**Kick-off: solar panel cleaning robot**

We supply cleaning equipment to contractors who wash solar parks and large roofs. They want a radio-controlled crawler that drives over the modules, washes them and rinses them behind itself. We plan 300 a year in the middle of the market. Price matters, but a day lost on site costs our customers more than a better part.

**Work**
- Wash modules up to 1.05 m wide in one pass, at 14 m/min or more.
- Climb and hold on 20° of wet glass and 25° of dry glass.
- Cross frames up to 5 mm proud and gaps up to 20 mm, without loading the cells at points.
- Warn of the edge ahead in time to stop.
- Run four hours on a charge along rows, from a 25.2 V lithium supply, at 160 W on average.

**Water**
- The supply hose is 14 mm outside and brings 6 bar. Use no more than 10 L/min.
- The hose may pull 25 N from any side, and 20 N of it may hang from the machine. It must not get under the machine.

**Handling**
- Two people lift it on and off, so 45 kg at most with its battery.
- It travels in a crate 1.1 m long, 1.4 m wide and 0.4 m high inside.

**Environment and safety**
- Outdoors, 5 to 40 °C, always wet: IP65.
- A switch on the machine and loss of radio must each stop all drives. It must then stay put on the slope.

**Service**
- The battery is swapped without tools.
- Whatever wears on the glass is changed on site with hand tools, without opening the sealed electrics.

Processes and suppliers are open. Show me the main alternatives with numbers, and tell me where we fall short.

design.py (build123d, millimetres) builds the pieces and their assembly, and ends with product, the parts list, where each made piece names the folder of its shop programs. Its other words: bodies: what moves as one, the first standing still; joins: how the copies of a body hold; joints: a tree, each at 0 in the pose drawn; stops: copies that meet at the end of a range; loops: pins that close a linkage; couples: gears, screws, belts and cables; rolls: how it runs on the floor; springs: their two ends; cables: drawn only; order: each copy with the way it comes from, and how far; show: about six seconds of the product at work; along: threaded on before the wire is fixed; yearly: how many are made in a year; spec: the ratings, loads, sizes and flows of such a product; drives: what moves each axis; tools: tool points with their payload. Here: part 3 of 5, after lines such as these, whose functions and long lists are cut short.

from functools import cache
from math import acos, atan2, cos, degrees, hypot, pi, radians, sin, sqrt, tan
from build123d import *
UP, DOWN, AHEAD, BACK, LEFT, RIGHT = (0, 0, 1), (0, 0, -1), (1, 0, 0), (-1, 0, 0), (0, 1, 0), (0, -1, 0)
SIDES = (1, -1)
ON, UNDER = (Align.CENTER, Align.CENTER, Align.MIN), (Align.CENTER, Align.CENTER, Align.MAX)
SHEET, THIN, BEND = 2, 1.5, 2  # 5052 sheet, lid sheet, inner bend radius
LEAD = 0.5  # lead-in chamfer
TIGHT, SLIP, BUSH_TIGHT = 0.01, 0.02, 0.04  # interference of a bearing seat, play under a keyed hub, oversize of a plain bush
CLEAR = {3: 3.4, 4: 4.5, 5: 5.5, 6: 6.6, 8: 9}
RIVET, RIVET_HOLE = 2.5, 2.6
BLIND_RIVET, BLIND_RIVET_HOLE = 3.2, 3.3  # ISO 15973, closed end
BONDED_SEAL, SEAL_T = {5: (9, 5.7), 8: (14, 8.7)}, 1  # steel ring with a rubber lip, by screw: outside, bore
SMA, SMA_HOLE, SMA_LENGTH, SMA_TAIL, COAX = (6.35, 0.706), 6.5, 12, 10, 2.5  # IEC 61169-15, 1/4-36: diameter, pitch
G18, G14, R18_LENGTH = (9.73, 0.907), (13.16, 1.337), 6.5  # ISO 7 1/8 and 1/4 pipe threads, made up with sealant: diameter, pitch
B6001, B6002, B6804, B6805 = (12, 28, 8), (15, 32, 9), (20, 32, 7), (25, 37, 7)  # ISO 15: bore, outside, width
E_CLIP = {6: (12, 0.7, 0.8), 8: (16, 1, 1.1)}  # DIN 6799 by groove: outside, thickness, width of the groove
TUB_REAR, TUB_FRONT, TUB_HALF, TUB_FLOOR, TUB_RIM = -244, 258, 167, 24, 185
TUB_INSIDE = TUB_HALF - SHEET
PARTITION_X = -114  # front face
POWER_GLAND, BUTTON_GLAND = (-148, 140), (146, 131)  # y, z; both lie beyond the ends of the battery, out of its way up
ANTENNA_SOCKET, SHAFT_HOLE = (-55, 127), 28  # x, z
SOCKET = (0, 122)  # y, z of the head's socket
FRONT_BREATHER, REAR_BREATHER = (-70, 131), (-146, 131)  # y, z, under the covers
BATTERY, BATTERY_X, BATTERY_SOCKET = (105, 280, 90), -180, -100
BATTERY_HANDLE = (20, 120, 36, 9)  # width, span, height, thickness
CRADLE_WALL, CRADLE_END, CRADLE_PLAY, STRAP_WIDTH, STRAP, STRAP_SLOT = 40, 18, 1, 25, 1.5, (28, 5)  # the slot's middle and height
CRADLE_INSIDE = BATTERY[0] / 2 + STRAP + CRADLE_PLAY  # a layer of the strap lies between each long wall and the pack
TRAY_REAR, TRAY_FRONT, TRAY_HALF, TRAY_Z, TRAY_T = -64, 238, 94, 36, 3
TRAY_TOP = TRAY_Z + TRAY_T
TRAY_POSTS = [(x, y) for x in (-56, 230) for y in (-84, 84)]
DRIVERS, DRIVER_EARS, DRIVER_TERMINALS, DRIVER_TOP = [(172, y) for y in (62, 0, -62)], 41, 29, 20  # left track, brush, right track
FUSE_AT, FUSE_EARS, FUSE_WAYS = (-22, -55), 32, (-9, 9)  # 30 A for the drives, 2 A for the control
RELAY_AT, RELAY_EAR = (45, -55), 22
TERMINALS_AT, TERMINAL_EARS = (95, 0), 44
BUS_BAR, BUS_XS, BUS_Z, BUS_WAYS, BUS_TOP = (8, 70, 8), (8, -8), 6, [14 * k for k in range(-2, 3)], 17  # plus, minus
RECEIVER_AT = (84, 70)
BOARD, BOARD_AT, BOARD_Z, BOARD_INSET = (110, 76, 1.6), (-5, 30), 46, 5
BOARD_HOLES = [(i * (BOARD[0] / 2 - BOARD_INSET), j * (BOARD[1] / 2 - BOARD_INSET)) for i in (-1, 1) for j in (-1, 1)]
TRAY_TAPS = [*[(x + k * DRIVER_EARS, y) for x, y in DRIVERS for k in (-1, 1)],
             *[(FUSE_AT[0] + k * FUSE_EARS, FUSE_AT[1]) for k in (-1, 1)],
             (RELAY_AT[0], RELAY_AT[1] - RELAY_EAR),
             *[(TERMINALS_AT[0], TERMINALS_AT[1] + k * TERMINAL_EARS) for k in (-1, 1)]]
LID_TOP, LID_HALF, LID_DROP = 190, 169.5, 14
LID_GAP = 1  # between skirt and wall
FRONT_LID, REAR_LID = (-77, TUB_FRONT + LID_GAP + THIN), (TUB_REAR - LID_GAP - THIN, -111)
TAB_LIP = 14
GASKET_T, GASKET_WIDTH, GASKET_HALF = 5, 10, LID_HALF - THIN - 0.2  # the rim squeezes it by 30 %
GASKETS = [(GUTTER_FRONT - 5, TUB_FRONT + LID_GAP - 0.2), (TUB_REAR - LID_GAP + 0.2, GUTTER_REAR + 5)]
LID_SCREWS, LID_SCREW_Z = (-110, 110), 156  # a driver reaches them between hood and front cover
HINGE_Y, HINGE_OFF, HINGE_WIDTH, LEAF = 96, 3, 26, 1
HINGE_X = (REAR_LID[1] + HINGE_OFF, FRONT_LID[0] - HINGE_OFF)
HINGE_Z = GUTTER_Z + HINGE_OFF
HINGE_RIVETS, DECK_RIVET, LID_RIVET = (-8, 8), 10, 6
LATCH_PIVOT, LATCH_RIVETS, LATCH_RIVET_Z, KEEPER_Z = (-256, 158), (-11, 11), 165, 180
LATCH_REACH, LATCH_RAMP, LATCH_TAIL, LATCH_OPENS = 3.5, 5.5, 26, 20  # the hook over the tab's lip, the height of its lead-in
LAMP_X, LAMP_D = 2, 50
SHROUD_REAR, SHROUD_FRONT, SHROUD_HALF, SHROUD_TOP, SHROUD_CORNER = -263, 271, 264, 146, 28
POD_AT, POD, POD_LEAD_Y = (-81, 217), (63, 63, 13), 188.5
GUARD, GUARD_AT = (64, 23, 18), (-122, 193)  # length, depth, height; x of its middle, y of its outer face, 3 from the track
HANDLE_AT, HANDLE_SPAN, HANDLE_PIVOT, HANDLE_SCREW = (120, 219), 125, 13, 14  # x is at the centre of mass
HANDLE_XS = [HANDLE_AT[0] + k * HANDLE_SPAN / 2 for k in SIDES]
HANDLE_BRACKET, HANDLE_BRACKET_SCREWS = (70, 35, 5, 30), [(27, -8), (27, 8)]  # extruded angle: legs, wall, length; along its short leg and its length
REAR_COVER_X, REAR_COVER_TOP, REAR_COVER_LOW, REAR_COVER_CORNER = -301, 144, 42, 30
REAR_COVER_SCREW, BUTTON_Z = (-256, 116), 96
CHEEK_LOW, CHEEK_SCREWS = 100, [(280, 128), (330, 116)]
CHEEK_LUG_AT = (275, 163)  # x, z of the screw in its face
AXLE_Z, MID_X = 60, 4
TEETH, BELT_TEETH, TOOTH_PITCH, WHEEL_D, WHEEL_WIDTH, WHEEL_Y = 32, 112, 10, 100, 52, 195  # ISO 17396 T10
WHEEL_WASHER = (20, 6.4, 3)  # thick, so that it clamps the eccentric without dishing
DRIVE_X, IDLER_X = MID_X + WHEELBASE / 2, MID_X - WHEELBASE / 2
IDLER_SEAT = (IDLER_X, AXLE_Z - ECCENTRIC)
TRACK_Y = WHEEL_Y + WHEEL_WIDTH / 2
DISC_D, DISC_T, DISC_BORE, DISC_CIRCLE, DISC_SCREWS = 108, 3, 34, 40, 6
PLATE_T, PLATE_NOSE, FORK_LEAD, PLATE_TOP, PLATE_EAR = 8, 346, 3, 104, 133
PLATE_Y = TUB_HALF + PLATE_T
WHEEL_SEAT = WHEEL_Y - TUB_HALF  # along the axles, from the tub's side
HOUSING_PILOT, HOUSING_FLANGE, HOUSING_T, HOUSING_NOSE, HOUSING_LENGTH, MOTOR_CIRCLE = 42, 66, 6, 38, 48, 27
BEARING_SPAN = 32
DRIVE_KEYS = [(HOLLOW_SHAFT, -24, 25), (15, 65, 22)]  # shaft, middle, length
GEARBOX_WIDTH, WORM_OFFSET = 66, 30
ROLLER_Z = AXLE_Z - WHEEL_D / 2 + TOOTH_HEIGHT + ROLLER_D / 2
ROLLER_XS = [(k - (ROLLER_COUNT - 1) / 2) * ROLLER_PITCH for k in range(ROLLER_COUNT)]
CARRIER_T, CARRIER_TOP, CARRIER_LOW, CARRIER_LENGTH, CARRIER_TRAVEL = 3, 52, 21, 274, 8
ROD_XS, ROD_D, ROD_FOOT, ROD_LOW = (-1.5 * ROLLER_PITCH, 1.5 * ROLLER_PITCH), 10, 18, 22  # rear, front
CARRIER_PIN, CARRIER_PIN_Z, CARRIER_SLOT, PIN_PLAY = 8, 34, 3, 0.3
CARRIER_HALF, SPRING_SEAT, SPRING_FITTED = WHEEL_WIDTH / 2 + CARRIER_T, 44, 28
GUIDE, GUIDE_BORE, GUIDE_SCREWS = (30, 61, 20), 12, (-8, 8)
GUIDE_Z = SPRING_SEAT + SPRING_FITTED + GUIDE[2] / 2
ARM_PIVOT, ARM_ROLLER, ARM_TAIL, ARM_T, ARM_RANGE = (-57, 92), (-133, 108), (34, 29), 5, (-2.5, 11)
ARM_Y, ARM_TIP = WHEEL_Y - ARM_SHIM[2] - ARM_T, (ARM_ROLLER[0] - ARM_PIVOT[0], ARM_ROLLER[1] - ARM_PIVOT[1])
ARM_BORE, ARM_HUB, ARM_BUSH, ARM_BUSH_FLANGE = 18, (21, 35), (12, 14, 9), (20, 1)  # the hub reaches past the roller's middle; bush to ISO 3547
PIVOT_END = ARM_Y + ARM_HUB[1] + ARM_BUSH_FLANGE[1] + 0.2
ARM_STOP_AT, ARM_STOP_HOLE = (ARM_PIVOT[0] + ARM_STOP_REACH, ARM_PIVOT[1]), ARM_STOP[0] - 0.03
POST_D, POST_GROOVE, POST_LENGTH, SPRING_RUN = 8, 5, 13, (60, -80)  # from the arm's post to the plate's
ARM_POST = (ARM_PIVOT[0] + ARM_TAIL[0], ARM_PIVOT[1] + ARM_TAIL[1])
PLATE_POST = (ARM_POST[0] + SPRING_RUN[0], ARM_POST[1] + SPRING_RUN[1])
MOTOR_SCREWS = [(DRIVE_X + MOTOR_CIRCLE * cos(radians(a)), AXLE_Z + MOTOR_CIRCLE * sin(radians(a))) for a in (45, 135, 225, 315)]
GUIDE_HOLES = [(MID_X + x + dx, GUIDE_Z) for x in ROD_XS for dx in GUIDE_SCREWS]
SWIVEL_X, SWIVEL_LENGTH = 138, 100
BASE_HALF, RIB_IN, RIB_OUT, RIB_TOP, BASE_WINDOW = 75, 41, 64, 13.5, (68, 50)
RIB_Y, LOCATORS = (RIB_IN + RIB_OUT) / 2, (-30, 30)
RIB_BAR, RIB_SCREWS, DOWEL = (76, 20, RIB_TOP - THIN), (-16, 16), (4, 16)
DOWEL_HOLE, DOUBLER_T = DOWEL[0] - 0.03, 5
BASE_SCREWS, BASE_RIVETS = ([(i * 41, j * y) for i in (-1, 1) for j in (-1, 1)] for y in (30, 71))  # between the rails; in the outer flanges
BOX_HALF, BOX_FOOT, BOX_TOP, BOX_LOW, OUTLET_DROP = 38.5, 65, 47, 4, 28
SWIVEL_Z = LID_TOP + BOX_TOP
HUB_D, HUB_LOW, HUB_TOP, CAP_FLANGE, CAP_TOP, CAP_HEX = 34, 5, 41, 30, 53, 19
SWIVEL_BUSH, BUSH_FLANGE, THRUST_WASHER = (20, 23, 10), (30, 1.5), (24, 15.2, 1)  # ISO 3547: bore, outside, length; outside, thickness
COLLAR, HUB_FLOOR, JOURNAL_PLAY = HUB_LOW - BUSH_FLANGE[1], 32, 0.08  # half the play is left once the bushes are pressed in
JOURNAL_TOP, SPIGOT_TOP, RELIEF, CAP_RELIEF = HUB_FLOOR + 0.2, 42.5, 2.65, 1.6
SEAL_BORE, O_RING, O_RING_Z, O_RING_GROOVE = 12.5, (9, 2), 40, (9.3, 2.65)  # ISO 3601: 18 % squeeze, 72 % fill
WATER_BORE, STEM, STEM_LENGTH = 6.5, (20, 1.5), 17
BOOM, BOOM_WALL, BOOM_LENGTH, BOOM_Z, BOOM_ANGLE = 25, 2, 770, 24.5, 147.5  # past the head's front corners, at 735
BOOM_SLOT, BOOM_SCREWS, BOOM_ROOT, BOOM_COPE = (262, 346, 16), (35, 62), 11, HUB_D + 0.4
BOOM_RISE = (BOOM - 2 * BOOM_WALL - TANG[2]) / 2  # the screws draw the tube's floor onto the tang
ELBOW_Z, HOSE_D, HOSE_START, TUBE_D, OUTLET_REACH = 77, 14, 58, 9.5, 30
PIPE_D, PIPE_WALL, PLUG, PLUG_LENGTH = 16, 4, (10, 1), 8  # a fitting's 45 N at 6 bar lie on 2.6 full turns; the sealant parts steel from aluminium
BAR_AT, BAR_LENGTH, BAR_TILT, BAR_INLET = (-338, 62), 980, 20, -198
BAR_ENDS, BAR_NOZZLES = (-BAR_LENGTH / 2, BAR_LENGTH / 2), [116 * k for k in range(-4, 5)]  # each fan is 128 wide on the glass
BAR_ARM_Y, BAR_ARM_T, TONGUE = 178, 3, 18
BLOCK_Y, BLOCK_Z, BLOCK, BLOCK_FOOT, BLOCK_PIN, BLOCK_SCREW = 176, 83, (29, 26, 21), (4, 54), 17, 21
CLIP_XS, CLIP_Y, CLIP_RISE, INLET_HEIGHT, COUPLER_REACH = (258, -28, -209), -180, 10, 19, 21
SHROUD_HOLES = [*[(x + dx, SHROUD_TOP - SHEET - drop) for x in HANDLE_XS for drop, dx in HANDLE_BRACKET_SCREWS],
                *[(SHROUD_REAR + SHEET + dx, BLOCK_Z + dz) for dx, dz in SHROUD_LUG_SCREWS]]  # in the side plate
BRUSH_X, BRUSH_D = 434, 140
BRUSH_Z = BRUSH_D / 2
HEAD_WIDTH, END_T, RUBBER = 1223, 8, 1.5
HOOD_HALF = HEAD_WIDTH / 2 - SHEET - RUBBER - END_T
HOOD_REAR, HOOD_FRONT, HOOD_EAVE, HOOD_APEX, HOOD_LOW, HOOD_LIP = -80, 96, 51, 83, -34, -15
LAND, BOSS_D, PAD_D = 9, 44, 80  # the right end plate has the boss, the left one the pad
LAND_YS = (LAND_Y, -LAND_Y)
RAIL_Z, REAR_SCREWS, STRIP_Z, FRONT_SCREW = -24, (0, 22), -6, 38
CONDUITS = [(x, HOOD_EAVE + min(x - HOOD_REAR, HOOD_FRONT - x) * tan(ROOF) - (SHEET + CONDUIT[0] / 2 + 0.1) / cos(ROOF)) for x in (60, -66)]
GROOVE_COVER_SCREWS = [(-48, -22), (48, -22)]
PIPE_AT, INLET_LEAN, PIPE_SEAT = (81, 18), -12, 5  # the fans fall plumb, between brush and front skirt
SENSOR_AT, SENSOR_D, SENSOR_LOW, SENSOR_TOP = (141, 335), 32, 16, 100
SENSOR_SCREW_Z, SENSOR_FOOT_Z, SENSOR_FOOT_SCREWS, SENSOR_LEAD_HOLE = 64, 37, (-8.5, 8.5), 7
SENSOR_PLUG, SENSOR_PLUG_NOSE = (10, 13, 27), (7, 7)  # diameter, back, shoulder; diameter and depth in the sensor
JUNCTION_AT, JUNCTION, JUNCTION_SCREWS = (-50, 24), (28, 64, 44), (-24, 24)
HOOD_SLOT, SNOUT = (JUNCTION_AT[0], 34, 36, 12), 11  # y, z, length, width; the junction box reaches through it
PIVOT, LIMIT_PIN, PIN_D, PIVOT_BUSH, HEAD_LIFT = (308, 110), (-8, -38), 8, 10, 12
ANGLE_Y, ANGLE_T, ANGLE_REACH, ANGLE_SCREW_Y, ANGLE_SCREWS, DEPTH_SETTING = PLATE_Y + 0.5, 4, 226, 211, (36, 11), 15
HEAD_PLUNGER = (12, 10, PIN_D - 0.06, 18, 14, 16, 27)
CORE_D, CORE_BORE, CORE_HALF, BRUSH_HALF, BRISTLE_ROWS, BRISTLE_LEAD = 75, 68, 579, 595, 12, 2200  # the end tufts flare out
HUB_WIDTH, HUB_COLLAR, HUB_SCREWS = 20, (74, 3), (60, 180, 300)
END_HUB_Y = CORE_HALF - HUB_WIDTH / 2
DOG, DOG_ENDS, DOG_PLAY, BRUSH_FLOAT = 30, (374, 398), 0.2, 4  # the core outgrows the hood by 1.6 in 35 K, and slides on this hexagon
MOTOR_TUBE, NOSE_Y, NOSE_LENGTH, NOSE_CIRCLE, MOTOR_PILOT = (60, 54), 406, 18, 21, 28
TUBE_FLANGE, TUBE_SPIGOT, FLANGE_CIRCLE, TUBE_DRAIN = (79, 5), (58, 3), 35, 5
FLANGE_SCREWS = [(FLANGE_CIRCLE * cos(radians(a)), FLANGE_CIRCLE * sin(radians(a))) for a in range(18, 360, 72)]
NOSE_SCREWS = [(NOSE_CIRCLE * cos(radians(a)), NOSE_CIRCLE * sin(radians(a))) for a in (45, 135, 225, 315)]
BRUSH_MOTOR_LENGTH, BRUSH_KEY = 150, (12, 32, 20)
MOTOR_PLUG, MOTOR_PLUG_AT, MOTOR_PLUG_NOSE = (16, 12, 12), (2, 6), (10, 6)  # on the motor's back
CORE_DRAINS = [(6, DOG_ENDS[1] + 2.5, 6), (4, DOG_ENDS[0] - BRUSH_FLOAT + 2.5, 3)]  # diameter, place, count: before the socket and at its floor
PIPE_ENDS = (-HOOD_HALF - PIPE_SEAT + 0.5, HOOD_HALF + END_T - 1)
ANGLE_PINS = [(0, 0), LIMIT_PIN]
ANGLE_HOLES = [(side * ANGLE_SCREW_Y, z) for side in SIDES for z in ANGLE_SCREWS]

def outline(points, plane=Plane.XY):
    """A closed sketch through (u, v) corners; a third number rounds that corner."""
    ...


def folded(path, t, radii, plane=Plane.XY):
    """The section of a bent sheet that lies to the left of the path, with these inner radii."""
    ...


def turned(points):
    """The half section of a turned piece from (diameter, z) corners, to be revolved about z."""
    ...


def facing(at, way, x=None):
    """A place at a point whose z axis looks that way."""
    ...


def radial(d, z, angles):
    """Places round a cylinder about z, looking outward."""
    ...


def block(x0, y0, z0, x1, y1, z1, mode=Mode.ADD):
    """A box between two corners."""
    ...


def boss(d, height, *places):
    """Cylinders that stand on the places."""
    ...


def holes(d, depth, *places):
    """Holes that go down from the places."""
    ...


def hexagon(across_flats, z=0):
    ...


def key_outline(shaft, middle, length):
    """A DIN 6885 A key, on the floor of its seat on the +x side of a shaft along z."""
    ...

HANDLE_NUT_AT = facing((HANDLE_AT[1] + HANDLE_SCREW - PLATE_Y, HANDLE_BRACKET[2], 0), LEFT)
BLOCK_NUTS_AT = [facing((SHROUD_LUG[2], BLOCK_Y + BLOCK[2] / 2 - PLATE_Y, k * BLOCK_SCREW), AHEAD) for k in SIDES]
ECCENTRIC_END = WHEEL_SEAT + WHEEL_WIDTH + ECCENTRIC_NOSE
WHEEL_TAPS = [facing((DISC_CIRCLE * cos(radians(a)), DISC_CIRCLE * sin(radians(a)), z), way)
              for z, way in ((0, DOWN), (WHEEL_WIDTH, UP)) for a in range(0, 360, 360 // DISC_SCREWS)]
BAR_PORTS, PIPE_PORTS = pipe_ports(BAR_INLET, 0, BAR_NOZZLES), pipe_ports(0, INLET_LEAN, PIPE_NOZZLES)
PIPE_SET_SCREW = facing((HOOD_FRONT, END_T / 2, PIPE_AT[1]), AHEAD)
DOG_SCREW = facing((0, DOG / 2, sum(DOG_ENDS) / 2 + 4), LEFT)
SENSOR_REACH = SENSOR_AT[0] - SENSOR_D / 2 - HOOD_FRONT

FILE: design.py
@cache
def brush_motor_shaft():
    with BuildPart() as shaft:
        boss(12 - SLIP, 58, (0, 0, -14))
        boss(24, 8, (0, 0, -14))
        extrude(key_outline(*BRUSH_KEY), 5, dir=AHEAD, mode=Mode.SUBTRACT)
    return shaft.part

@cache
def brush():
    """One PVC core over the whole width, with twelve spiral rows of 0.2 mm nylon bristle and a funnelled drive socket; z = 0 is its middle.
    Holes between the rows fling out the water that runs in round the motor tube."""
    twist, floor, mouth = 360 / BRISTLE_LEAD, DOG_ENDS[0] - BRUSH_FLOAT, DOG_ENDS[1] - 1
    with BuildSketch(Plane.XY.offset(-BRUSH_HALF)) as rows:
        with PolarLocations(0, BRISTLE_ROWS, start_angle=180 / BRISTLE_ROWS - twist * (BRUSH_HALF - END_HUB_Y)):
            Polygon((CORE_D / 2 - 2, -2), (BRUSH_D / 2 + 1, -4), (BRUSH_D / 2 + 1, 4), (CORE_D / 2 - 2, 2), align=None)
        Circle(CORE_D / 2)
        Circle(BRUSH_D / 2, mode=Mode.INTERSECT)
    with BuildPart() as roller:
        add(Solid.extrude_linear_with_rotation(rows.sketch.face(), (0, 0, -BRUSH_HALF), (0, 0, 2 * BRUSH_HALF), 2 * twist * BRUSH_HALF))
        for k in SIDES:
            flare = [(0, CORE_HALF), (CORE_D + 2, CORE_HALF), (BRUSH_D + 2, BRUSH_HALF + 1), (0, BRUSH_HALF + 1)]
            revolve(turned([(d, k * z) for d, z in flare]), Axis.Z, mode=Mode.SUBTRACT)
        holes(CORE_BORE, BRUSH_HALF + floor - 6, (0, 0, floor - 6))
        revolve(turned([(0, mouth - 5), (DOG, mouth - 5), (DOG + 12, mouth), (CORE_BORE, mouth), (CORE_BORE, BRUSH_HALF), (0, BRUSH_HALF)]), Axis.Z, mode=Mode.SUBTRACT)
        extrude(hexagon(DOG + DOG_PLAY, floor), mouth - floor, mode=Mode.SUBTRACT)
        holes(CLEAR[4], 8, *radial(CORE_D + 4, -END_HUB_Y, HUB_SCREWS))
        for d, z, count in CORE_DRAINS:
            holes(d, CORE_D / 2 - 8, *radial(CORE_D + 4, z, [twist * (z + END_HUB_Y) + 360 * k / count for k in range(count)]))
    return roller.part


@cache
def battery():
    """7S10P lithium pack in its case, with a keyed socket and a carrying handle on top."""
    width, span, height, t = BATTERY_HANDLE
    top = BATTERY[2]
    with BuildPart() as pack:
        Box(*BATTERY, align=ON)
        fillet(pack.edges().filter_by(Axis.Z), 6)
        chamfer(pack.edges().filter_by(Plane.XY), 2)
        block(-11, BATTERY_SOCKET - 6, top - 8, 11, BATTERY_SOCKET + 6, top, Mode.SUBTRACT)
        extrude(folded([(span / 2, top), (span / 2, top + height), (-span / 2, top + height), (-span / 2, top)], t, 6, Plane.YZ), width / 2, both=True)
    return pack.part


@cache
def battery_plug():
    with BuildPart() as plug:
        block(-11, -6, -8, 11, 6, 14)
    return plug.part


@cache
def battery_strap():
    """Two tails, each looped round the bar over a slot of the cradle; they close on each other on top of the pack, and are laid aside to free it."""
    x, top, lap = BATTERY[0] / 2, SHEET + BATTERY[2], 40
    inner, outer, bar, rim = CRADLE_INSIDE, CRADLE_INSIDE + SHEET, STRAP_SLOT[0] + STRAP_SLOT[1] / 2, CRADLE_WALL
    with BuildPart() as strap:
        extrude(outline([(0, top), (x - 2, top), (x, top - 2), (x, rim + 10), (inner - STRAP, rim), (inner - STRAP, bar - STRAP), (outer + STRAP, bar - STRAP),
                         (outer + STRAP, rim), (x + 2 * STRAP, rim + 10), (x + 2 * STRAP, rim + 35), (x + STRAP, rim + 35), (x + STRAP, top - 1.4),
                         (x - 1.4, top + STRAP), (lap, top + STRAP), (lap, top + 2 * STRAP), (0, top + 2 * STRAP)], Plane.XZ), STRAP_WIDTH / 2, both=True)
        extrude(outline([(inner, bar), (outer, bar), (outer, rim), (x + STRAP, rim + 10), (inner, rim)], Plane.XZ), STRAP_WIDTH / 2, both=True, mode=Mode.SUBTRACT)
        mirror(about=Plane.YZ)
    return strap.part


@cache
def motor_driver():
    """H-bridge with fins on top: supply and signal at the rear, motor at the front."""
    with BuildPart() as driver:
        block(-46, -28, 0, 46, 28, 3)
        block(-36, -28, 3, 36, 28, DRIVER_TOP - 6)
        for k in range(-3, 4):
            block(-20, 8 * k - 1, DRIVER_TOP - 6, 20, 8 * k + 1, DRIVER_TOP + 8)
        for k in SIDES:
            block(k * DRIVER_TERMINALS - 6, -24, DRIVER_TOP - 6, k * DRIVER_TERMINALS + 6, 24, DRIVER_TOP)
        holes(CLEAR[3], 3, *[(k * DRIVER_EARS, 0, 3) for k in SIDES])
    return driver.part


@cache
def fuse_holder():
    """Two blade fuses on one input stud."""
    with BuildPart() as holder:
        block(-FUSE_EARS - 5, -18, 0, FUSE_EARS + 5, 18, 3)
        block(-26, -18, 3, 26, 18, 20)
        for y in FUSE_WAYS:
            block(-10, y - 3, 20, 10, y + 3, 28)
        holes(CLEAR[3], 3, *[(k * FUSE_EARS, 0, 3) for k in SIDES])
    return holder.part


@cache
def relay():
    with BuildPart() as part:
        block(-15, -15, 0, 15, 15, 28)
        block(-8, -RELAY_EAR - 6, 0, 8, -15, 3)
        holes(CLEAR[3], 3, (0, -RELAY_EAR, 3))
    return part.part


@cache
def terminal_block():
    """The housing of the distribution block: a trough for each pole's bar, and a barrier between them."""
    width, length, height = BUS_BAR
    with BuildPart() as part:
        block(-15, -TERMINAL_EARS - 5, 0, 15, TERMINAL_EARS + 5, 3)
        block(-15, -38, 3, 15, 38, BUS_Z + height)
        block(-1, -38, 3, 1, 38, BUS_TOP + 4)
        for x in BUS_XS:
            block(x - width / 2, -length / 2, BUS_Z, x + width / 2, length / 2, BUS_TOP, Mode.SUBTRACT)
        holes(CLEAR[3], 3, *[(0, k * TERMINAL_EARS, 3) for k in SIDES])
    return part.part


@cache
def bus_bar():
    """One brass bar joins all five screw terminals of a pole."""
    with BuildPart() as bar:
        Box(*BUS_BAR, align=ON)
        boss(7, BUS_TOP - BUS_Z, *[(0, y, 0) for y in BUS_WAYS])
    return bar.part


@cache
def receiver():
    with BuildPart() as part:
        Box(44, 26, 14, align=ON)
        fillet(part.edges().filter_by(Axis.Z), 3)
    return part.part


@cache
def antenna_pod():
    with BuildPart() as pod:
        with BuildSketch():
            RectangleRounded(*POD[:2], 9)
        extrude(amount=POD[2])
        fillet(pod.edges().group_by(Axis.Z)[-1], 1.5)
    return pod.part


@cache
def antenna_socket():
    """Its hexagon has an O-ring, and lies inside the tub's wall, at z = 0."""
    with BuildPart() as socket:
        revolve(turned([(0, -SMA_LENGTH), (SMA[0], -SMA_LENGTH), (SMA[0], 0), (4, 0), (4, SMA_TAIL), (0, SMA_TAIL)]), Axis.Z)
        extrude(hexagon(11), 2.5)
    return socket.part


@cache
def antenna_nut():
    with BuildPart() as part:
        extrude(hexagon(8), 2)
        holes(SMA[0], 2, (0, 0, 2))
    return part.part


ANTENNA_PLUG_TAIL = (-9, 0, 7)


@cache
def antenna_plug():
    """A right-angle plug; z = 0 is the socket's end, and the lead leaves to the rear."""
    tail, _, z = ANTENNA_PLUG_TAIL
    with BuildPart() as plug:
        extrude(hexagon(8, -4), 8)
        holes(SMA[0], 4, (0, 0, 0))
        block(-3, -3, z - 3, 3, 3, z + 3)
        boss(4, -tail, facing((0, 0, z), BACK))
    return plug.part


@cache
def lamp_base():
    with BuildPart() as base:
        revolve(turned([(0, -14), (20, -14), (20, 0), (LAMP_D, 0), (LAMP_D, 12), (0, 12)]), Axis.Z)
    return base.part


@cache
def lamp_lens():
    with BuildPart() as lens:
        boss(LAMP_D - 1, 32, (0, 0, 0))
        fillet(lens.edges().group_by(Axis.Z)[-1], LAMP_D / 2 - 1)
    return lens.part


@cache
def power_button():
    with BuildPart() as button:
        revolve(turned([(0, -26), (17, -26), (17, -14), (19, -14), (19, 0), (22, 0), (22, 1), (19, 2.5), (15, 2.5), (15, 1.5), (14, 1.5), (14, 2.5), (0, 2.5)]), Axis.Z)
    return button.part


@cache
def head_socket():
    with BuildPart() as socket:
        revolve(turned([(0, -18), (20, -18), (20, 0), (28, 0), (28, 3), (20, 3), (20, 14), (0, 14)]), Axis.Z)
    return socket.part


@cache
def head_plug():
    with BuildPart() as plug:
        revolve(turned([(20, 4), (27, 4), (27, 20), (22, 20), (22, 38), (14, 46), (0, 46), (0, 14), (20, 14)]), Axis.Z)
    return plug.part


JUNCTION_GLAND = facing((-9, 0, 35), (0.57, 0, 0.82))
JUNCTION_TAPS = [facing((0, dy, -12), AHEAD) for dy in JUNCTION_SCREWS]


@cache
def junction_box():
    """Four screws hold its gasketed lid over the screw terminals; its back lies on the hood, at x = 0, and the leads leave its sealed snout beside the conduit."""
    depth, width, height = JUNCTION
    with BuildPart() as box:
        with BuildSketch(Plane.YZ):
            RectangleRounded(width, height, 5)
        extrude(amount=3 - depth)
        with BuildSketch(Plane.YZ):
            RectangleRounded(width - 1, height - 1, 4.5)
        extrude(amount=-depth)
        holes(5, 1.5, *[facing((-depth, i * (width / 2 - 5), j * (height / 2 - 5)), BACK) for i in SIDES for j in SIDES])
        boss(14, 20, JUNCTION_GLAND * Pos(0, 0, -20))
        with BuildSketch(Plane.YZ):
            with Locations((0, HOOD_SLOT[1] - JUNCTION_AT[1])):
                SlotOverall(HOOD_SLOT[2] - 0.6, HOOD_SLOT[3] - 0.6)
        extrude(amount=SNOUT)
        holes(4, 10, *JUNCTION_TAPS)
    return box.part


@cache
def edge_sensor():
    with BuildPart() as sensor:
        revolve(turned([(0, SENSOR_LOW + 2), (24, SENSOR_LOW + 2), (24, SENSOR_LOW), (SENSOR_D - 2, SENSOR_LOW), (SENSOR_D, SENSOR_LOW + 1), (SENSOR_D, SENSOR_TOP - 14),
                        (35, SENSOR_TOP - 14), (35, SENSOR_TOP - 3), (33, SENSOR_TOP - 1), (30, SENSOR_TOP), (24, SENSOR_TOP), (24, SENSOR_TOP - 1), (0, SENSOR_TOP - 1)]), Axis.Z)
        holes(4, 10, facing((-SENSOR_D / 2, 0, SENSOR_SCREW_Z), BACK))
        holes(*SENSOR_PLUG_NOSE, facing((-SENSOR_D / 2, 0, SENSOR_FOOT_Z), BACK))  # keyed socket
    return sensor.part


@cache
def sensor_plug():
    """Moulded on its lead, which runs through to the contacts; its nose seals in the sensor's socket. z counts from the hood's front."""
    (d, back, shoulder), (nose, depth) = SENSOR_PLUG, SENSOR_PLUG_NOSE
    tip = SENSOR_REACH + depth
    with BuildPart() as plug:
        revolve(turned([(3.2, back), (d - 0.05, back), (d - 0.05, shoulder), (nose, shoulder), (nose, tip - LEAD), (nose - 2 * LEAD, tip), (3.2, tip)]), Axis.Z)
    return plug.part


@cache
def fixed_leaf():
    """Half a butt hinge, with the pin, along y; the other half opens against its pad."""
    half = HINGE_WIDTH / 2
    with BuildPart() as leaf:
        block(0, -half, -HINGE_OFF, 13.5, half, LEAF - HINGE_OFF)
        boss(5.8, HINGE_WIDTH, facing((0, -half, 0), LEFT))
        block(-HINGE_OFF, -5, -HINGE_OFF, 3.2, 5, HINGE_OFF, Mode.SUBTRACT)
        boss(3, 10, facing((0, -5, 0), LEFT))
        block(8.5, -4, -HINGE_OFF, 12, 4, -0.4)
        holes(BLIND_RIVET_HOLE, LEAF, *[(DECK_RIVET, y, LEAF - HINGE_OFF) for y in HINGE_RIVETS])
    return leaf.part


@cache
def moving_leaf():
    half = HINGE_WIDTH / 2
    with BuildPart() as leaf:
        block(-HINGE_OFF, -half, 3.2, LEAF - HINGE_OFF, half, 9)
        block(-HINGE_OFF, -4.9, 0, LEAF - HINGE_OFF, 4.9, 3.2)
        boss(5.8, 9.8, facing((0, -4.9, 0), LEFT))
        holes(3.1, 10, facing((0, 5, 0), LEFT))
        holes(RIVET_HOLE, LEAF, *[facing((LEAF - HINGE_OFF, y, LID_RIVET), AHEAD) for y in HINGE_RIVETS])
    return leaf.part


@cache
def latch_base():
    """The origin is the lever's pivot."""
    wall = TUB_REAR - LATCH_PIVOT[0]
    with BuildPart() as base:
        block(wall - LEAF, -15, -6, wall, 15, 13)
        for side in SIDES:
            extrude(outline([(wall, -5), (-4, -5, 3), (-4, 5, 3), (wall, 7)], Plane.XZ.offset(-side * 6.2)), 1.2, dir=(0, side, 0))
        boss(3, 14, facing((0, -7, 0), LEFT))
        holes(RIVET_HOLE, LEAF, *[facing((wall - LEAF, y, LATCH_RIVET_Z - LATCH_PIVOT[1]), BACK) for y in LATCH_RIVETS])
    return base.part


@cache
def latch_lever():
    """The falling lid pushes its ramp aside, and it springs back over the tab's lip; a finger on its tail frees the lid."""
    edge, hook = REAR_LID[0] - TAB_LIP - LATCH_PIVOT[0], KEEPER_Z - LATCH_PIVOT[1]
    shank, tip, top = edge - 0.3, edge + LATCH_REACH, hook + 1 + LATCH_RAMP
    with BuildPart() as lever:
        extrude(outline([(3.5, -3.5, 2), (3.5, 4), (shank, 12), (shank, hook), (edge, hook), (tip, hook + 0.6), (tip, hook + 1), (shank, top), (shank - 3, top, 1),
                         (shank - 3, 4, 3), (-LATCH_TAIL, 4, 1), (-LATCH_TAIL, 1, 1), (-4, -3.5)], Plane.XZ), 6, both=True)
        holes(3.1, 12, facing((0, 6, 0), LEFT))
    return lever.part


@cache
def handle_foot():
    """y points to the tub; the pad and the wall end the grip's swing."""
    with BuildPart() as foot:
        extrude(outline([(-9.5, 14), (-9.5, -HANDLE_SCREW - 9.5, 9), (9.5, -HANDLE_SCREW - 9.5, 9), (9.5, 14)]), 3, dir=UP)
        block(-9.5, 9, 3, 9.5, 14, HANDLE_PIVOT - 6)
        block(-9.5, -8, 3, 9.5, -6, HANDLE_PIVOT + 6)
        extrude(outline([(-6, 3), (5, 3), (5, HANDLE_PIVOT + 5, 4.5), (-6, HANDLE_PIVOT + 5)], Plane.YZ), 3.5, both=True)
        boss(4, 19, facing((-9.5, 0, HANDLE_PIVOT), AHEAD))
        holes(CLEAR[5], 3, (0, -HANDLE_SCREW, 3))
    return foot.part


@cache
def handle_grip():
    outer, inner = HANDLE_SPAN / 2 + 9.5, HANDLE_SPAN / 2 - 9.5
    with BuildPart() as grip:
        extrude(outline([(-outer, 0), (-outer, 33, 22), (outer, 33, 22), (outer, 0), (inner, 0), (inner, 17, 8), (-inner, 17, 8), (-inner, 0)]), 6, both=True)
        holes(36, 12, *[(21 * k - 31.5, 1.5, 6) for k in range(4)])
        fillet([e for e in grip.edges() if abs(abs(e.center().Z) - 6) < 1e-6 and (e.center().Y > 25 or abs(e.center().X) > outer - 1)], 4)
        for side in SIDES:
            x = side * HANDLE_SPAN / 2
            boss(11.8, 19, facing((x - 9.5, 0, 0), AHEAD))
            block(x - 3.7, -6, -6, x + 3.7, 7.5, 6, Mode.SUBTRACT)
        holes(4.1, 2 * outer, facing((outer, 0, 0), AHEAD))
    return grip.part


@cache
def plunger(thread, length, pin, reach, flats, body, ring_d):
    """A spring plunger with a pull ring; z = 0 is the shoulder."""
    eye, droop = body + 6, radians(30)
    with BuildPart() as part:
        revolve(turned([(0, -reach), (pin - 1, -reach), (pin, LEAD - reach), (pin, -length), (thread, -length), (thread, 0), (6, 0), (6, eye + 3), (0, eye + 3)]), Axis.Z)
        extrude(hexagon(flats), body)
        with Locations(facing((0, ring_d / 2 * sin(droop), eye + ring_d / 2 * cos(droop)), (0, cos(droop), -sin(droop)))):
            Torus(ring_d / 2, 1.1)
    return part.part


@cache
def thumb_screw():
    with BuildPart() as screw:
        revolve(turned([(0, -12), (5, -12), (5, 0), (10, 0), (10, 7), (12, 7), (12, 13), (10, 14), (0, 14)]), Axis.Z)
    return screw.part


@cache
def hose_elbow():
    """R1/4 brass elbow with a 10 mm barb along x; z = 0 is its shoulder."""
    rise = ELBOW_Z - CAP_TOP
    with BuildPart() as elbow:
        block(-9.5, -9.5, rise - 9.5, 12, 9.5, rise + 9.5)
        fillet(elbow.edges() - elbow.edges().group_by(Axis.X)[-1], 2.5)
        boss(16, 8, (0, 0, 8))
        extrude(hexagon(19), 8)
        boss(G14[0], 8, (0, 0, -8))
        extrude(facing((12, 0, rise), AHEAD) * hexagon(18), 18)
        boss(10, HOSE_START - 30, facing((30, 0, rise), AHEAD))
        holes(7, rise + 11, facing((0, 0, -8), DOWN))
        holes(7, HOSE_START + 3, facing((HOSE_START, 0, rise), AHEAD))
    return elbow.part


@cache
def hose_ferrule():
    """With the hose's end, which it crimps on the barb."""
    with BuildPart() as ferrule:
        ribs = [corner for z in (4, 10, 16) for corner in ((17, z), (15.5, z + 1), (17, z + 2))]
        revolve(turned([(10, 0), (17, 0), *ribs, (17, 22), (HOSE_D, 22), (HOSE_D, HOSE_START - 32), (10, HOSE_START - 32)]), Axis.Z)
    return ferrule.part


@cache
def outlet_elbow():
    """R1/4 push-in elbow under the spindle, its socket along x."""
    drop = OUTLET_DROP - STEM_LENGTH
    with BuildPart() as elbow:
        boss(G14[0], 8, (0, 0, -8))
        extrude(hexagon(17), 4)
        boss(15, drop, (0, 0, 0))
        boss(17, OUTLET_REACH + 8, facing((-8, 0, drop), AHEAD))
        holes(7, drop + 11, facing((0, 0, -8), DOWN))
        holes(7, OUTLET_REACH + 3, facing((OUTLET_REACH, 0, drop), AHEAD))
        holes(TUBE_D + 0.1, 14, facing((OUTLET_REACH, 0, drop), AHEAD))
    return elbow.part


@cache
def pipe_inlet():
    with BuildPart() as inlet:
        revolve(turned([(0, -R18_LENGTH), (G18[0], -R18_LENGTH), (G18[0], 0), (14, 0), (14, INLET_HEIGHT - 2), (16, INLET_HEIGHT - 2), (16, INLET_HEIGHT), (0, INLET_HEIGHT)]), Axis.Z)
        extrude(hexagon(15), 14)
        holes(6.5, INLET_HEIGHT + R18_LENGTH, (0, 0, INLET_HEIGHT))
        holes(TUBE_D + 0.1, 14, (0, 0, INLET_HEIGHT))
    return inlet.part


@cache
def nozzle():
    """Size 11001: 0.4 L/min at 3 bar."""
    with BuildPart() as part:
        revolve(turned([(0, -R18_LENGTH), (G18[0], -R18_LENGTH), (G18[0], 0), (10, 0), (10, 11), (8, 13), (0, 13)]), Axis.Z)
        extrude(hexagon(11, 2), 6)
        holes(5, R18_LENGTH + 9, facing((0, 0, -R18_LENGTH), DOWN))
        holes(0.7, 5, (0, 0, 13))
        block(-0.6, -5, 11.5, 0.6, 5, 13, Mode.SUBTRACT)
    return part.part


def push_socket():
    return [(14, 3), (17, 5), (17, 15), (18.5, 15), (18.5, 18), (13, 18), (13, 19.5), (16, 19.5), (16, COUPLER_REACH), (0, COUPLER_REACH)]


@cache
def coupler():
    with BuildPart() as part:
        revolve(turned([(d, -z) for d, z in push_socket()[::-1]] + push_socket()), Axis.Z)
        holes(TUBE_D + 0.1, 2 * COUPLER_REACH, (0, 0, COUPLER_REACH))
    return part.part


@cache
def tee():
    """Its run lies along z, its branch along x."""
    arm = [(d, z + 5) for d, z in push_socket()]
    with BuildPart() as part:
        revolve(turned([(d, -z) for d, z in arm[::-1]] + arm), Axis.Z)
        revolve(outline([(0, 0), (0, 6.5), (8, 6.5), *[(z, d / 2) for d, z in arm[1:]]], Plane.XZ), Axis.X)
        holes(TUBE_D + 0.1, 2 * COUPLER_REACH + 10, (0, 0, COUPLER_REACH + 5))
        holes(TUBE_D + 0.1, COUPLER_REACH + 5, facing((COUPLER_REACH + 5, 0, 0), AHEAD))
    return part.part


@cache
def tube_clip():
    with BuildPart() as clip:
        with BuildSketch():
            RectangleRounded(22, 22, 2)
        extrude(amount=2)
        block(-6, -3, 2, 6, 3, 5)
        boss(TUBE_D + 4, 12, facing((-6, 0, CLIP_RISE), AHEAD))
        holes(TUBE_D + 0.3, 12, facing((6, 0, CLIP_RISE), AHEAD))
        block(-6, -2.5, CLIP_RISE, 6, 2.5, 2 * CLIP_RISE, Mode.SUBTRACT)
    return clip.part


# ================================================================ places; left copies come first
def out(x, y, z, side):
    """On that side, looking outward."""
    return facing((x, side * y, z), (0, side, 0))


def outward(y, *spots):
    return [out(x, y, z, side) for side in SIDES for x, z in spots]


def inward(y, *spots):
    return [facing((x, side * y, z), (0, -side, 0)) for side in SIDES for x, z in spots]


def upright(y, t, x=0, z=0):
    """Flat pieces drawn in (x, z), from y outward on both sides."""
    return [facing((x, side * (y + t / 2) + t / 2, z), RIGHT) for side in SIDES]


def across(x, z=0):
    """A flat piece drawn in (y, z), from x forward."""
    return facing((x, 0, z), AHEAD)


def on_each(frames, places):
    return [frame * place for frame in frames for place in places]


def lifted(places, z):
    return [place * Pos(0, 0, z) for place in places]


def flipped(places, z):
    """On the far side of something z thick."""
    return [place * Pos(0, 0, -z) * Rot(180, 0, 0) for place in places]


def point(place, *local):
    return tuple(round(v, 2) + 0.0 for v in (place * Pos(*local)).position)


def way(place, local=UP):
    return tuple(round(v, 4) + 0.0 for v in (place * Pos(local)).position - place.position)


HOME, LID, HEAD, BASE = Location(), Pos(0, 0, LID_TOP), Pos(BRUSH_X, 0, BRUSH_Z), Pos(SWIVEL_X, 0, LID_TOP)
SWIVEL = Pos(SWIVEL_X, 0, SWIVEL_Z)
SWUNG = SWIVEL * Rot(0, 0, BOOM_ANGLE)
DRIVE, IDLER = (DRIVE_X, AXLE_Z), (IDLER_X, AXLE_Z)
DRIVE_WHEELS, IDLER_WHEELS = outward(WHEEL_Y, DRIVE), outward(WHEEL_Y, IDLER)
WHEELS = [DRIVE_WHEELS[0], IDLER_WHEELS[0], DRIVE_WHEELS[1], IDLER_WHEELS[1]]
ROLLERS = [(MID_X + x, ROLLER_Z) for x in ROLLER_XS]
RODS = [Pos(MID_X + x, side * TRACK_Y, SPRING_SEAT) for side in SIDES for x in ROD_XS]
CARRIER_PINS = outward(TRACK_Y + CARRIER_HALF + PIN_PLAY / 2, *[(MID_X + x, CARRIER_PIN_Z) for x in ROD_XS])
INNER_DISC, OUTER_DISC = Pos(0, 0, -DISC_T), Pos(0, 0, WHEEL_WIDTH)
ECCENTRICS = [facing((IDLER_X, side * TUB_HALF, AXLE_Z), (0, side, 0), DOWN) for side in SIDES]
WHEEL_ENDS = [place for drive, idler in zip(lifted(DRIVE_WHEELS, WHEEL_WIDTH), outward(TUB_HALF + ECCENTRIC_END, IDLER_SEAT)) for place in (drive, idler)]
ARM_HUBS = outward(ARM_Y, ARM_PIVOT)
SPRING_WAY = Vector(SPRING_RUN[0], 0, SPRING_RUN[1]).normalized()
HINGES = [Pos(x, side * HINGE_Y, HINGE_Z) * Rot(0, 0, turn) for x, turn in zip(HINGE_X, (0, 180)) for side in SIDES]
HANDLES = [Pos(HANDLE_AT[0], side * HANDLE_AT[1], SHROUD_TOP) * Rot(0, 0, 90 + 90 * side) for side in SIDES]
FEET = on_each(HANDLES, [Pos(k * HANDLE_SPAN / 2, 0, 0) for k in SIDES])
HANDLE_SEATS = on_each(FEET, [Pos(0, -HANDLE_SCREW, 0)])
BLOCKS = [out(SHROUD_REAR, BLOCK_Y, BLOCK_Z, side) for side in SIDES]
BLOCK_SEATS = [facing((SHROUD_REAR, side * (BLOCK_Y + BLOCK[2] / 2), BLOCK_Z + k * BLOCK_SCREW), BACK) for side in SIDES for k in SIDES]
BAR, PIPE = Pos(BAR_AT[0], 0, BAR_AT[1]) * Rot(0, BAR_TILT, 0), HEAD * Pos(PIPE_AT[0], 0, PIPE_AT[1])
HANDLE_BRACKETS = [facing((x, side * PLATE_Y, SHROUD_TOP - SHEET), (-side, 0, 0), (0, side, 0)) for side in SIDES for x in HANDLE_XS]
SHROUD_LUGS = [facing((SHROUD_REAR + SHEET, side * PLATE_Y, BLOCK_Z), (0, 0, side)) for side in SIDES]
ANTENNA_SOCKETS = inward(TUB_INSIDE, ANTENNA_SOCKET)
ANTENNA_PLUGS = outward(TUB_INSIDE + SMA_LENGTH, ANTENNA_SOCKET)
CHEEK_SEATS = outward(TUB_HALF, CHEEK_LUG_AT)
GLANDS = [facing((TUB_REAR, *BUTTON_GLAND), BACK), facing((PARTITION_X, *BUTTON_GLAND), AHEAD)]
POWER_GLAND_AT, SOCKET_AT = facing((PARTITION_X, *POWER_GLAND), AHEAD), facing((TUB_FRONT, *SOCKET), AHEAD)
BREATHERS = [facing((TUB_FRONT, *FRONT_BREATHER), AHEAD), facing((TUB_REAR, *REAR_BREATHER), BACK)]
BUTTON_AT, LATCH = facing((REAR_COVER_X, 0, BUTTON_Z), BACK), Pos(LATCH_PIVOT[0], 0, LATCH_PIVOT[1])
CRADLE = Pos(BATTERY_X, 0, TUB_FLOOR + SHEET)
REAR_COVER_SEATS = [Pos(REAR_COVER_SCREW[0], side * REAR_COVER_SCREW[1], REAR_COVER_TOP) for side in SIDES]
LID_SEATS = [facing((FRONT_LID[1], y, LID_SCREW_Z), AHEAD) for y in LID_SCREWS]
BASE_SEATS, RIB_SEATS = [BASE * Pos(x, y, THIN) for x, y in BASE_SCREWS], [BASE * Pos(0, side * RIB_Y, RIB_TOP) for side in SIDES]
RIB_BARS = lifted(RIB_SEATS, -RIB_TOP)
BOARD_SEATS = [Pos(BOARD_AT[0] + x, BOARD_AT[1] + y, TRAY_Z) for x, y in BOARD_HOLES]
HEAD_PINS = [(PIVOT[0] + x, PIVOT[1] + z) for x, z in ANGLE_PINS]
BRUSH_AXIS, BRUSH_END = HEAD * out(0, 0, 0, 1), HEAD * out(0, HOOD_HALF - LAND, 0, -1)
STRIPS = [HEAD * Pos(0, side * HEAD_WIDTH / 2, STRIP_Z) * Rot(90 - 90 * side, 0, 0) for side in SIDES]
NOSE, END_HUB = HEAD * out(0, NOSE_Y, 0, 1), HEAD * out(0, END_HUB_Y, 0, -1)
BRUSH_MOTOR = HEAD * facing((0, NOSE_Y + NOSE_LENGTH, 0), RIGHT)
SENSORS = [HEAD * Pos(SENSOR_AT[0], side * SENSOR_AT[1], 0) for side in SIDES]
SENSOR_BRACKETS = [HEAD * Pos(HOOD_FRONT, side * SENSOR_AT[1], 0) for side in SIDES]
JUNCTION_BOX = HEAD * Pos(HOOD_REAR, *JUNCTION_AT)
ELBOW, OUTLET = SWUNG * Pos(0, 0, CAP_TOP), SWIVEL * facing((0, 0, -STEM_LENGTH), DOWN)
# Tee and couplers hang on their tubes. The loop is drawn under the boom's sweep, and bends
TEE = facing((352, 31, 228), (1, 0.18, 0.09), RIGHT)
COUPLERS = [facing(at, along) for at, along in (((494, 58, 234), (1, 0.05, 0)), ((313, -175, 192), (-0.55, -0.3, -0.75)), ((-243, -183, 158), (-1, -0.05, 0)))]


def hood_rear(x, spots):
    return [HEAD * facing((HOOD_REAR - x, y, z), BACK) for y, z in spots]


def hood_front(x, spots):
    return [HEAD * facing((HOOD_FRONT + x, y, z), AHEAD) for y, z in spots]


PLACES = {
    "Tub": [HOME],
    "Front wall": [across(TUB_FRONT - SHEET)],
    "Rear wall": [across(TUB_REAR)],
    "Partition": [across(PARTITION_X - SHEET)],
    "Gutter": [HOME],
    "Cradle": [CRADLE],
    "Cover lug": [Pos(TUB_REAR, side * REAR_COVER_SCREW[1], REAR_COVER_TOP - SHEET) for side in SIDES],
    "Lug nut": flipped(REAR_COVER_SEATS, 2 * SHEET),
    "Cheek lug": [facing((TUB_FRONT, side * TUB_INSIDE, CHEEK_LUG_AT[1]), (0, side, 0), BACK) for side in SIDES],
    "Cheek nut": flipped(CHEEK_SEATS, 2 * SHEET),
    "Wall nut": flipped(LID_SEATS, THIN + LID_GAP + SHEET),
    "Tray post": [Pos(x, y, TUB_FLOOR) for x, y in TRAY_POSTS],
    "Gland": GLANDS,
    "Gland nut": flipped(GLANDS, SHEET),
    "Power gland": [POWER_GLAND_AT],
    "Power gland nut": flipped([POWER_GLAND_AT], SHEET),
    "Head socket": [SOCKET_AT],
    "Socket nut": flipped([SOCKET_AT], SHEET),
    "Breather": BREATHERS,
    "Breather nut": flipped(BREATHERS, SHEET),
    "Head plug": [SOCKET_AT],
    "Antenna socket": ANTENNA_SOCKETS,
    "Antenna nut": flipped(ANTENNA_SOCKETS, SHEET),
    "Antenna plug": ANTENNA_PLUGS,
    # running gear
    "Side plate": upright(TUB_HALF, PLATE_T),
    "Pivot bush": outward(TUB_HALF, PIVOT),
    "Track motor": [Pos(DRIVE_X, side * (TUB_INSIDE - GEARBOX_WIDTH / 2), AXLE_Z) for side in SIDES],
    "Track motor output": outward(TUB_INSIDE - GEARBOX_WIDTH + 2, DRIVE),
    "Bearing housing": outward(TUB_HALF, DRIVE),
    "Motor seal": outward(PLATE_Y + HOUSING_T, *MOTOR_SCREWS),
    "Motor screw": outward(PLATE_Y + HOUSING_T + SEAL_T, *MOTOR_SCREWS),
    "Drive bearing outer": on_each(outward(TUB_HALF, DRIVE), [HOME, Pos(0, 0, BEARING_SPAN)]),
    "Drive bearing inner": on_each(outward(TUB_HALF, DRIVE), [HOME, Pos(0, 0, BEARING_SPAN)]),
    "Drive spacer": outward(TUB_HALF + B6002[2], DRIVE),
    "Shaft seal": outward(TUB_HALF + BEARING_SPAN + B6002[2] + 1, DRIVE),
    "Drive shaft": outward(TUB_HALF, DRIVE),
    "Shaft circlip": outward(TUB_HALF - 1, DRIVE),

    "Motor key": outward(TUB_HALF + DRIVE_KEYS[0][1], DRIVE),
    "Wheel key": outward(TUB_HALF + DRIVE_KEYS[1][1], DRIVE),
    "Drive wheel": DRIVE_WHEELS,
    "Idler wheel": IDLER_WHEELS,
    "Drive disc": on_each(DRIVE_WHEELS, [INNER_DISC]),
    "Wheel disc": [place for drive, idler in zip(DRIVE_WHEELS, IDLER_WHEELS) for place in (drive * OUTER_DISC, idler * INNER_DISC, idler * OUTER_DISC)],
    "Disc screw": on_each(WHEELS, lifted(WHEEL_TAPS, DISC_T)),
    "Wheel washer": WHEEL_ENDS,
    "Wheel screw": lifted(WHEEL_ENDS, WHEEL_WASHER[2]),
    "Idler axle": outward(TUB_HALF, IDLER_SEAT),
    "Idler eccentric": ECCENTRICS,
    "Idler circlip": lifted(ECCENTRICS, WHEEL_SEAT + WHEEL_WIDTH),
    "Axle washer": inward(TUB_INSIDE, IDLER_SEAT),
    "Axle screw": inward(TUB_INSIDE - SEAL_T, IDLER_SEAT),
    "Idler bearing outer": on_each(IDLER_WHEELS, [HOME, Pos(0, 0, WHEEL_WIDTH - B6805[2])]),
    "Idler bearing inner": on_each(IDLER_WHEELS, [HOME, Pos(0, 0, WHEEL_WIDTH - B6805[2])]),
    "Idler spacer": lifted(IDLER_WHEELS, B6805[2]),
    "Track": [Pos(0, side * TRACK_Y, 0) for side in SIDES],
    "Carrier": [Pos(MID_X, side * TRACK_Y, CARRIER_TOP) for side in SIDES],
    "Roller": outward(WHEEL_Y + 0.5, *ROLLERS, ARM_ROLLER),
    "Roller axle": outward(WHEEL_Y, *ROLLERS, ARM_ROLLER),
    "Outer roller screw": outward(WHEEL_Y + WHEEL_WIDTH + CARRIER_T, *ROLLERS),
    "Inner roller screw": inward(WHEEL_Y - CARRIER_T, *ROLLERS),
    "Carrier rod": RODS,
    "Carrier pin": CARRIER_PINS,
    "Pin clip": lifted(CARRIER_PINS, -2 * CARRIER_HALF - PIN_PLAY - E_CLIP[6][1]),
    "Rod screw": [rod * facing((0, 0, CARRIER_PIN_Z - SPRING_SEAT - (CARRIER_PIN - 0.05) / 2 - 8), DOWN) for rod in RODS],
    "Carrier spring": RODS[::2],
    "Front carrier spring": RODS[1::2],
    "Guide block": [Pos(MID_X + x, side * TRACK_Y, GUIDE_Z) * Rot(0, 0, 90 - 90 * side) for side in SIDES for x in ROD_XS],
    "Guide bush": lifted(RODS, SPRING_FITTED),
    "Rod clip": lifted(RODS, SPRING_FITTED + GUIDE[2]),
    "Guide seal": inward(TUB_INSIDE, *GUIDE_HOLES),
    "Guide screw": inward(TUB_INSIDE - SEAL_T, *GUIDE_HOLES),
    "Tension arm": upright(ARM_Y, ARM_T, *ARM_PIVOT),
    "Arm hub": ARM_HUBS,
    "Arm bush": on_each(ARM_HUBS, [HOME, facing((0, 0, ARM_HUB[1]), DOWN)]),
    "Arm stop": outward(TUB_HALF, ARM_STOP_AT),
    "Arm pivot": outward(PLATE_Y, ARM_PIVOT),
    "Pivot washer": outward(PIVOT_END, ARM_PIVOT),
    "Pivot lock washer": outward(PIVOT_END + 1.6, ARM_PIVOT),
    "Pivot screw": outward(PIVOT_END + 3.2, ARM_PIVOT),
    "Arm axle screw": inward(ARM_Y, ARM_ROLLER),
    "Arm shim": outward(ARM_Y + ARM_T, ARM_ROLLER),
    "Arm roller washer": outward(WHEEL_Y + WHEEL_WIDTH, ARM_ROLLER),
    "Arm roller screw": outward(WHEEL_Y + WHEEL_WIDTH + 1.6, ARM_ROLLER),
    "Plate post": outward(PLATE_Y, PLATE_POST),
    "Arm post": inward(ARM_Y, ARM_POST),
    "Tension spring": lifted([facing((ARM_POST[0], side * (PLATE_Y + ARM_Y) / 2, ARM_POST[1]), SPRING_WAY) for side in SIDES], -POST_GROOVE / 2),
    # electrics
    "Tray": [Pos(0, 0, TRAY_Z)],
    "Tray screw": [Pos(x, y, TRAY_TOP) for x, y in TRAY_POSTS],
    "Motor driver": [Pos(x, y, TRAY_TOP) for x, y in DRIVERS],
    "Fuse holder": [Pos(*FUSE_AT, TRAY_TOP)],
    "Main relay": [Pos(*RELAY_AT, TRAY_TOP)],
    "Terminal block": [Pos(*TERMINALS_AT, TRAY_TOP)],
    "Bus bar": [Pos(TERMINALS_AT[0] + x, TERMINALS_AT[1], TRAY_TOP + BUS_Z) for x in BUS_XS],
    "Unit screw": [Pos(x, y, TRAY_TOP + 3) for x, y in TRAY_TAPS],
    "Receiver": [Pos(*RECEIVER_AT, TRAY_TOP)],
    "Board post": BOARD_SEATS,
    "Control board": [Pos(*BOARD_AT, BOARD_Z)],
    "Board screw": lifted(BOARD_SEATS, BOARD_Z + BOARD[2] - TRAY_Z),
    "Battery": [CRADLE * Pos(0, 0, SHEET)],
    "Battery strap": [CRADLE],
    "Battery plug": [CRADLE * Pos(0, BATTERY_SOCKET, SHEET + BATTERY[2])],
    # shrouds and covers
    "Left shroud top": [HOME],
    "Right shroud top": [HOME],
    "Lead guard": [Pos(GUARD_AT[0], side * GUARD_AT[1], SHROUD_TOP - SHEET) * Rot(0, 0, 90 - 90 * side) for side in SIDES],
    "Left shroud skirt": [HOME],
    "Right shroud skirt": [HOME],
    "Handle bracket": HANDLE_BRACKETS,
    "Shroud lug": SHROUD_LUGS,
    "Shroud screw": outward(PLATE_Y + HANDLE_BRACKET[2], *SHROUD_HOLES),
    "Antenna pod": [Pos(POD_AT[0], side * POD_AT[1], SHROUD_TOP) for side in SIDES],
    "Handle foot": FEET,
    "Handle grip": lifted(HANDLES, HANDLE_PIVOT),
    "Handle nut": on_each(HANDLE_BRACKETS, [HANDLE_NUT_AT]),
    "Handle screw": lifted(HANDLE_SEATS, 3),
    "Tube clip": [Pos(x, CLIP_Y, SHROUD_TOP) for x in CLIP_XS],
    "Rear cover top": [Pos(0, 0, REAR_COVER_TOP - SHEET)],
    "Rear cover skirt": [HOME],
    "Rear cover screw": REAR_COVER_SEATS,
    "Power button": [BUTTON_AT],
    "Button nut": flipped([BUTTON_AT], SHEET),
    "Front cover": [HOME],
    "Cheek": upright(TUB_INSIDE, SHEET),
    "Cheek screw": inward(TUB_INSIDE, *CHEEK_SCREWS),
    "Front cover screw": CHEEK_SEATS,
    # lids
    "Front lid": [LID],
    "Lid stiffener": [LID * Pos(0, 0, -THIN)],
    "Rear lid": [LID],
    "Front gasket": [Pos(sum(GASKETS[0]) / 2, 0, LID_TOP - THIN - GASKET_T)],
    "Rear gasket": [Pos(sum(GASKETS[1]) / 2, 0, LID_TOP - THIN - GASKET_T)],
    "Pull tab": [LID * Pos(REAR_LID[0], 0, 0)],
    "Lid washer": lifted(LID_SEATS, -THIN - LID_GAP),
    "Lid screw": LID_SEATS,
    "Fixed leaf": HINGES,
    "Moving leaf": HINGES,
    "Deck rivet": on_each(HINGES, [Pos(DECK_RIVET, y, LEAF - HINGE_OFF) for y in HINGE_RIVETS]),
    "Lid rivet": on_each(HINGES, [facing((LEAF - HINGE_OFF, y, LID_RIVET), AHEAD) for y in HINGE_RIVETS]),
    "Latch base": [LATCH],
    "Latch lever": [LATCH],
    "Latch rivet": [facing((TUB_REAR - LEAF, y, LATCH_RIVET_Z), BACK) for y in LATCH_RIVETS],
    "Lamp base": [LID * Pos(LAMP_X, 0, 0)],
    "Lamp lens": [LID * Pos(LAMP_X, 0, 12)],
    "Lamp nut": flipped([LID * Pos(LAMP_X, 0, 0)], THIN),
    # swivel and boom
    "Swivel base": [BASE],
    "Base nut": flipped(BASE_SEATS, 2 * THIN + SHEET),
    "Base screw": BASE_SEATS,
    "Base rivet": [BASE * Pos(x, y, THIN) for x, y in BASE_RIVETS],
    "Rib bar": RIB_BARS,
    "Rib screw": flipped(on_each(RIB_BARS, [Pos(x, 0, 0) for x in RIB_SCREWS]), THIN + SHEET),
    "Locator": on_each(RIB_BARS, [Pos(x, 0, 0) for x in LOCATORS]),
    "Swivel box": [BASE],
    "Box doubler": [SWIVEL * Pos(0, 0, -SHEET - DOUBLER_T)],
    "Box back": [BASE * across(-SWIVEL_LENGTH / 2)],
    "Box front": [BASE * across(SWIVEL_LENGTH / 2 - SHEET)],
    "Thumb screw": lifted(RIB_SEATS, SHEET),
    "Spindle": [SWIVEL],
    "Spindle nut": flipped([SWIVEL], SHEET + DOUBLER_T),
    "Outlet elbow": [OUTLET],
    "Swivel bush": [SWUNG * Pos(0, 0, HUB_LOW)],
    "Upper swivel bush": [SWUNG * Pos(0, 0, HUB_FLOOR - SWIVEL_BUSH[2])],
    "Thrust washer": [SWIVEL * Pos(0, 0, JOURNAL_TOP)],
    "Spindle circlip": [SWIVEL * Pos(0, 0, JOURNAL_TOP + THRUST_WASHER[2])],
    "Swivel seal": [SWIVEL * Pos(0, 0, O_RING_Z)],
    "Boom hub": [SWUNG],
    "Swivel cap": [SWUNG],
    "Hose elbow": [ELBOW],
    "Hose ferrule": [SWUNG * facing((32, 0, ELBOW_Z), AHEAD)],
    "Boom": [SWUNG * Pos(0, 0, BOOM_Z + BOOM_RISE)],
    "Boom screw": [SWUNG * facing((x, 0, BOOM_Z + BOOM_RISE - BOOM / 2), DOWN) for x in BOOM_SCREWS],
    "Tee": [TEE],
    "Coupler": COUPLERS,
    # rinse bar
    "Bar block": BLOCKS,
    "Block nut": on_each(SHROUD_LUGS, BLOCK_NUTS_AT),
    "Block screw": lifted(BLOCK_SEATS, BLOCK_FOOT[0]),
    "Bar plunger": [facing((SHROUD_REAR - BLOCK_PIN, side * (BLOCK_Y + BLOCK[2]), BLOCK_Z), (0, side, 0), (side, 0, 0)) for side in SIDES],
    "Rinse bar": [BAR],
    "Bar arm": upright(BAR_ARM_Y, BAR_ARM_T, *BAR_AT),
    "Nozzle": on_each([BAR], BAR_PORTS[1:]) + on_each([PIPE], PIPE_PORTS[1:]),
    "Pipe inlet": [BAR * BAR_PORTS[0], PIPE * PIPE_PORTS[0]],
    "Pipe plug": [frame * facing((0, y, 0), end) for frame, ends in ((BAR, BAR_ENDS), (PIPE, PIPE_ENDS)) for y, end in zip(ends, (RIGHT, LEFT))],
    # brush head
    "Hood": [HEAD],
    "Front conduit": [HEAD * Pos(CONDUITS[0][0], 0, CONDUITS[0][1])],
    "Rear conduit": [HEAD * Pos(CONDUITS[1][0], 0, CONDUITS[1][1])],
    "Left end plate": [HEAD * Pos(0, HOOD_HALF, 0)],
    "Groove cover": [HEAD * facing((0, HOOD_HALF, 0), RIGHT)],
    "Groove cover screw": [HEAD * facing((x, HOOD_HALF - THIN, z), RIGHT) for x, z in GROOVE_COVER_SCREWS],
    "Right end plate": [HEAD * Pos(0, -HOOD_HALF, 0)],
    "Hood screw": [place for y in LAND_YS for place in hood_rear(0, [(y, z) for z in REAR_SCREWS]) + hood_front(0, [(y, FRONT_SCREW)])],
    "Nozzle pipe": [PIPE],
    "Pipe set screw": [HEAD * Pos(0, HOOD_HALF, 0) * PIPE_SET_SCREW * Pos(0, 0, PIPE_AT[0] + PIPE_D / 2 + 6 - HOOD_FRONT)],
    "Left head angle": [Pos(PIVOT[0], ANGLE_Y, PIVOT[1])],
    "Right head angle": [Pos(PIVOT[0], -ANGLE_Y, PIVOT[1])],
    "Nut plate": [HEAD * facing((HOOD_REAR + SHEET, side * ANGLE_SCREW_Y, sum(ANGLE_SCREWS) / 2), AHEAD) for side in SIDES],
    "Angle washer": hood_rear(ANGLE_T, ANGLE_HOLES),
    "Angle screw": hood_rear(ANGLE_T + 1, ANGLE_HOLES),
    "Plunger nut": outward(ANGLE_Y + ANGLE_T, *HEAD_PINS),
    "Head plunger": [facing((x, side * (ANGLE_Y + HEAD_PLUNGER[1]), z), (0, side, 0), (side, 0, 0)) for side in SIDES for x, z in HEAD_PINS],
    "Brush": [BRUSH_AXIS],
    "Drive hub": [BRUSH_AXIS],
    "Drive hub screw": [BRUSH_AXIS * DOG_SCREW * Pos(0, 0, (BRUSH_KEY[0] - SLIP - DOG) / 2 + 8)],
    "End hub": [END_HUB],
    "Hub screw": on_each([END_HUB], radial(CORE_D, 0, HUB_SCREWS)),
    "Brush bearing outer": [BRUSH_END],
    "Brush bearing inner": [BRUSH_END],
    "Nose bearing outer": [NOSE],
    "Nose bearing inner": [NOSE],
    "Motor tube": [NOSE],
    "Tube screw": [HEAD * facing((x, HOOD_HALF - LAND - TUBE_FLANGE[1], z), RIGHT) for x, z in FLANGE_SCREWS],
    "Brush motor": [BRUSH_MOTOR],
    "Brush motor shaft": [BRUSH_MOTOR],
    "Motor plug": [BRUSH_MOTOR * facing((*MOTOR_PLUG_AT, -BRUSH_MOTOR_LENGTH), DOWN)],
    "Brush key": lifted([BRUSH_MOTOR], BRUSH_KEY[1]),
    "Nose screw": [NOSE * facing((x, y, 0), DOWN) for x, y in NOSE_SCREWS],
    "Sensor bracket": SENSOR_BRACKETS,
    "Sensor plug": on_each(SENSOR_BRACKETS, [facing((0, 0, SENSOR_FOOT_Z), AHEAD)]),
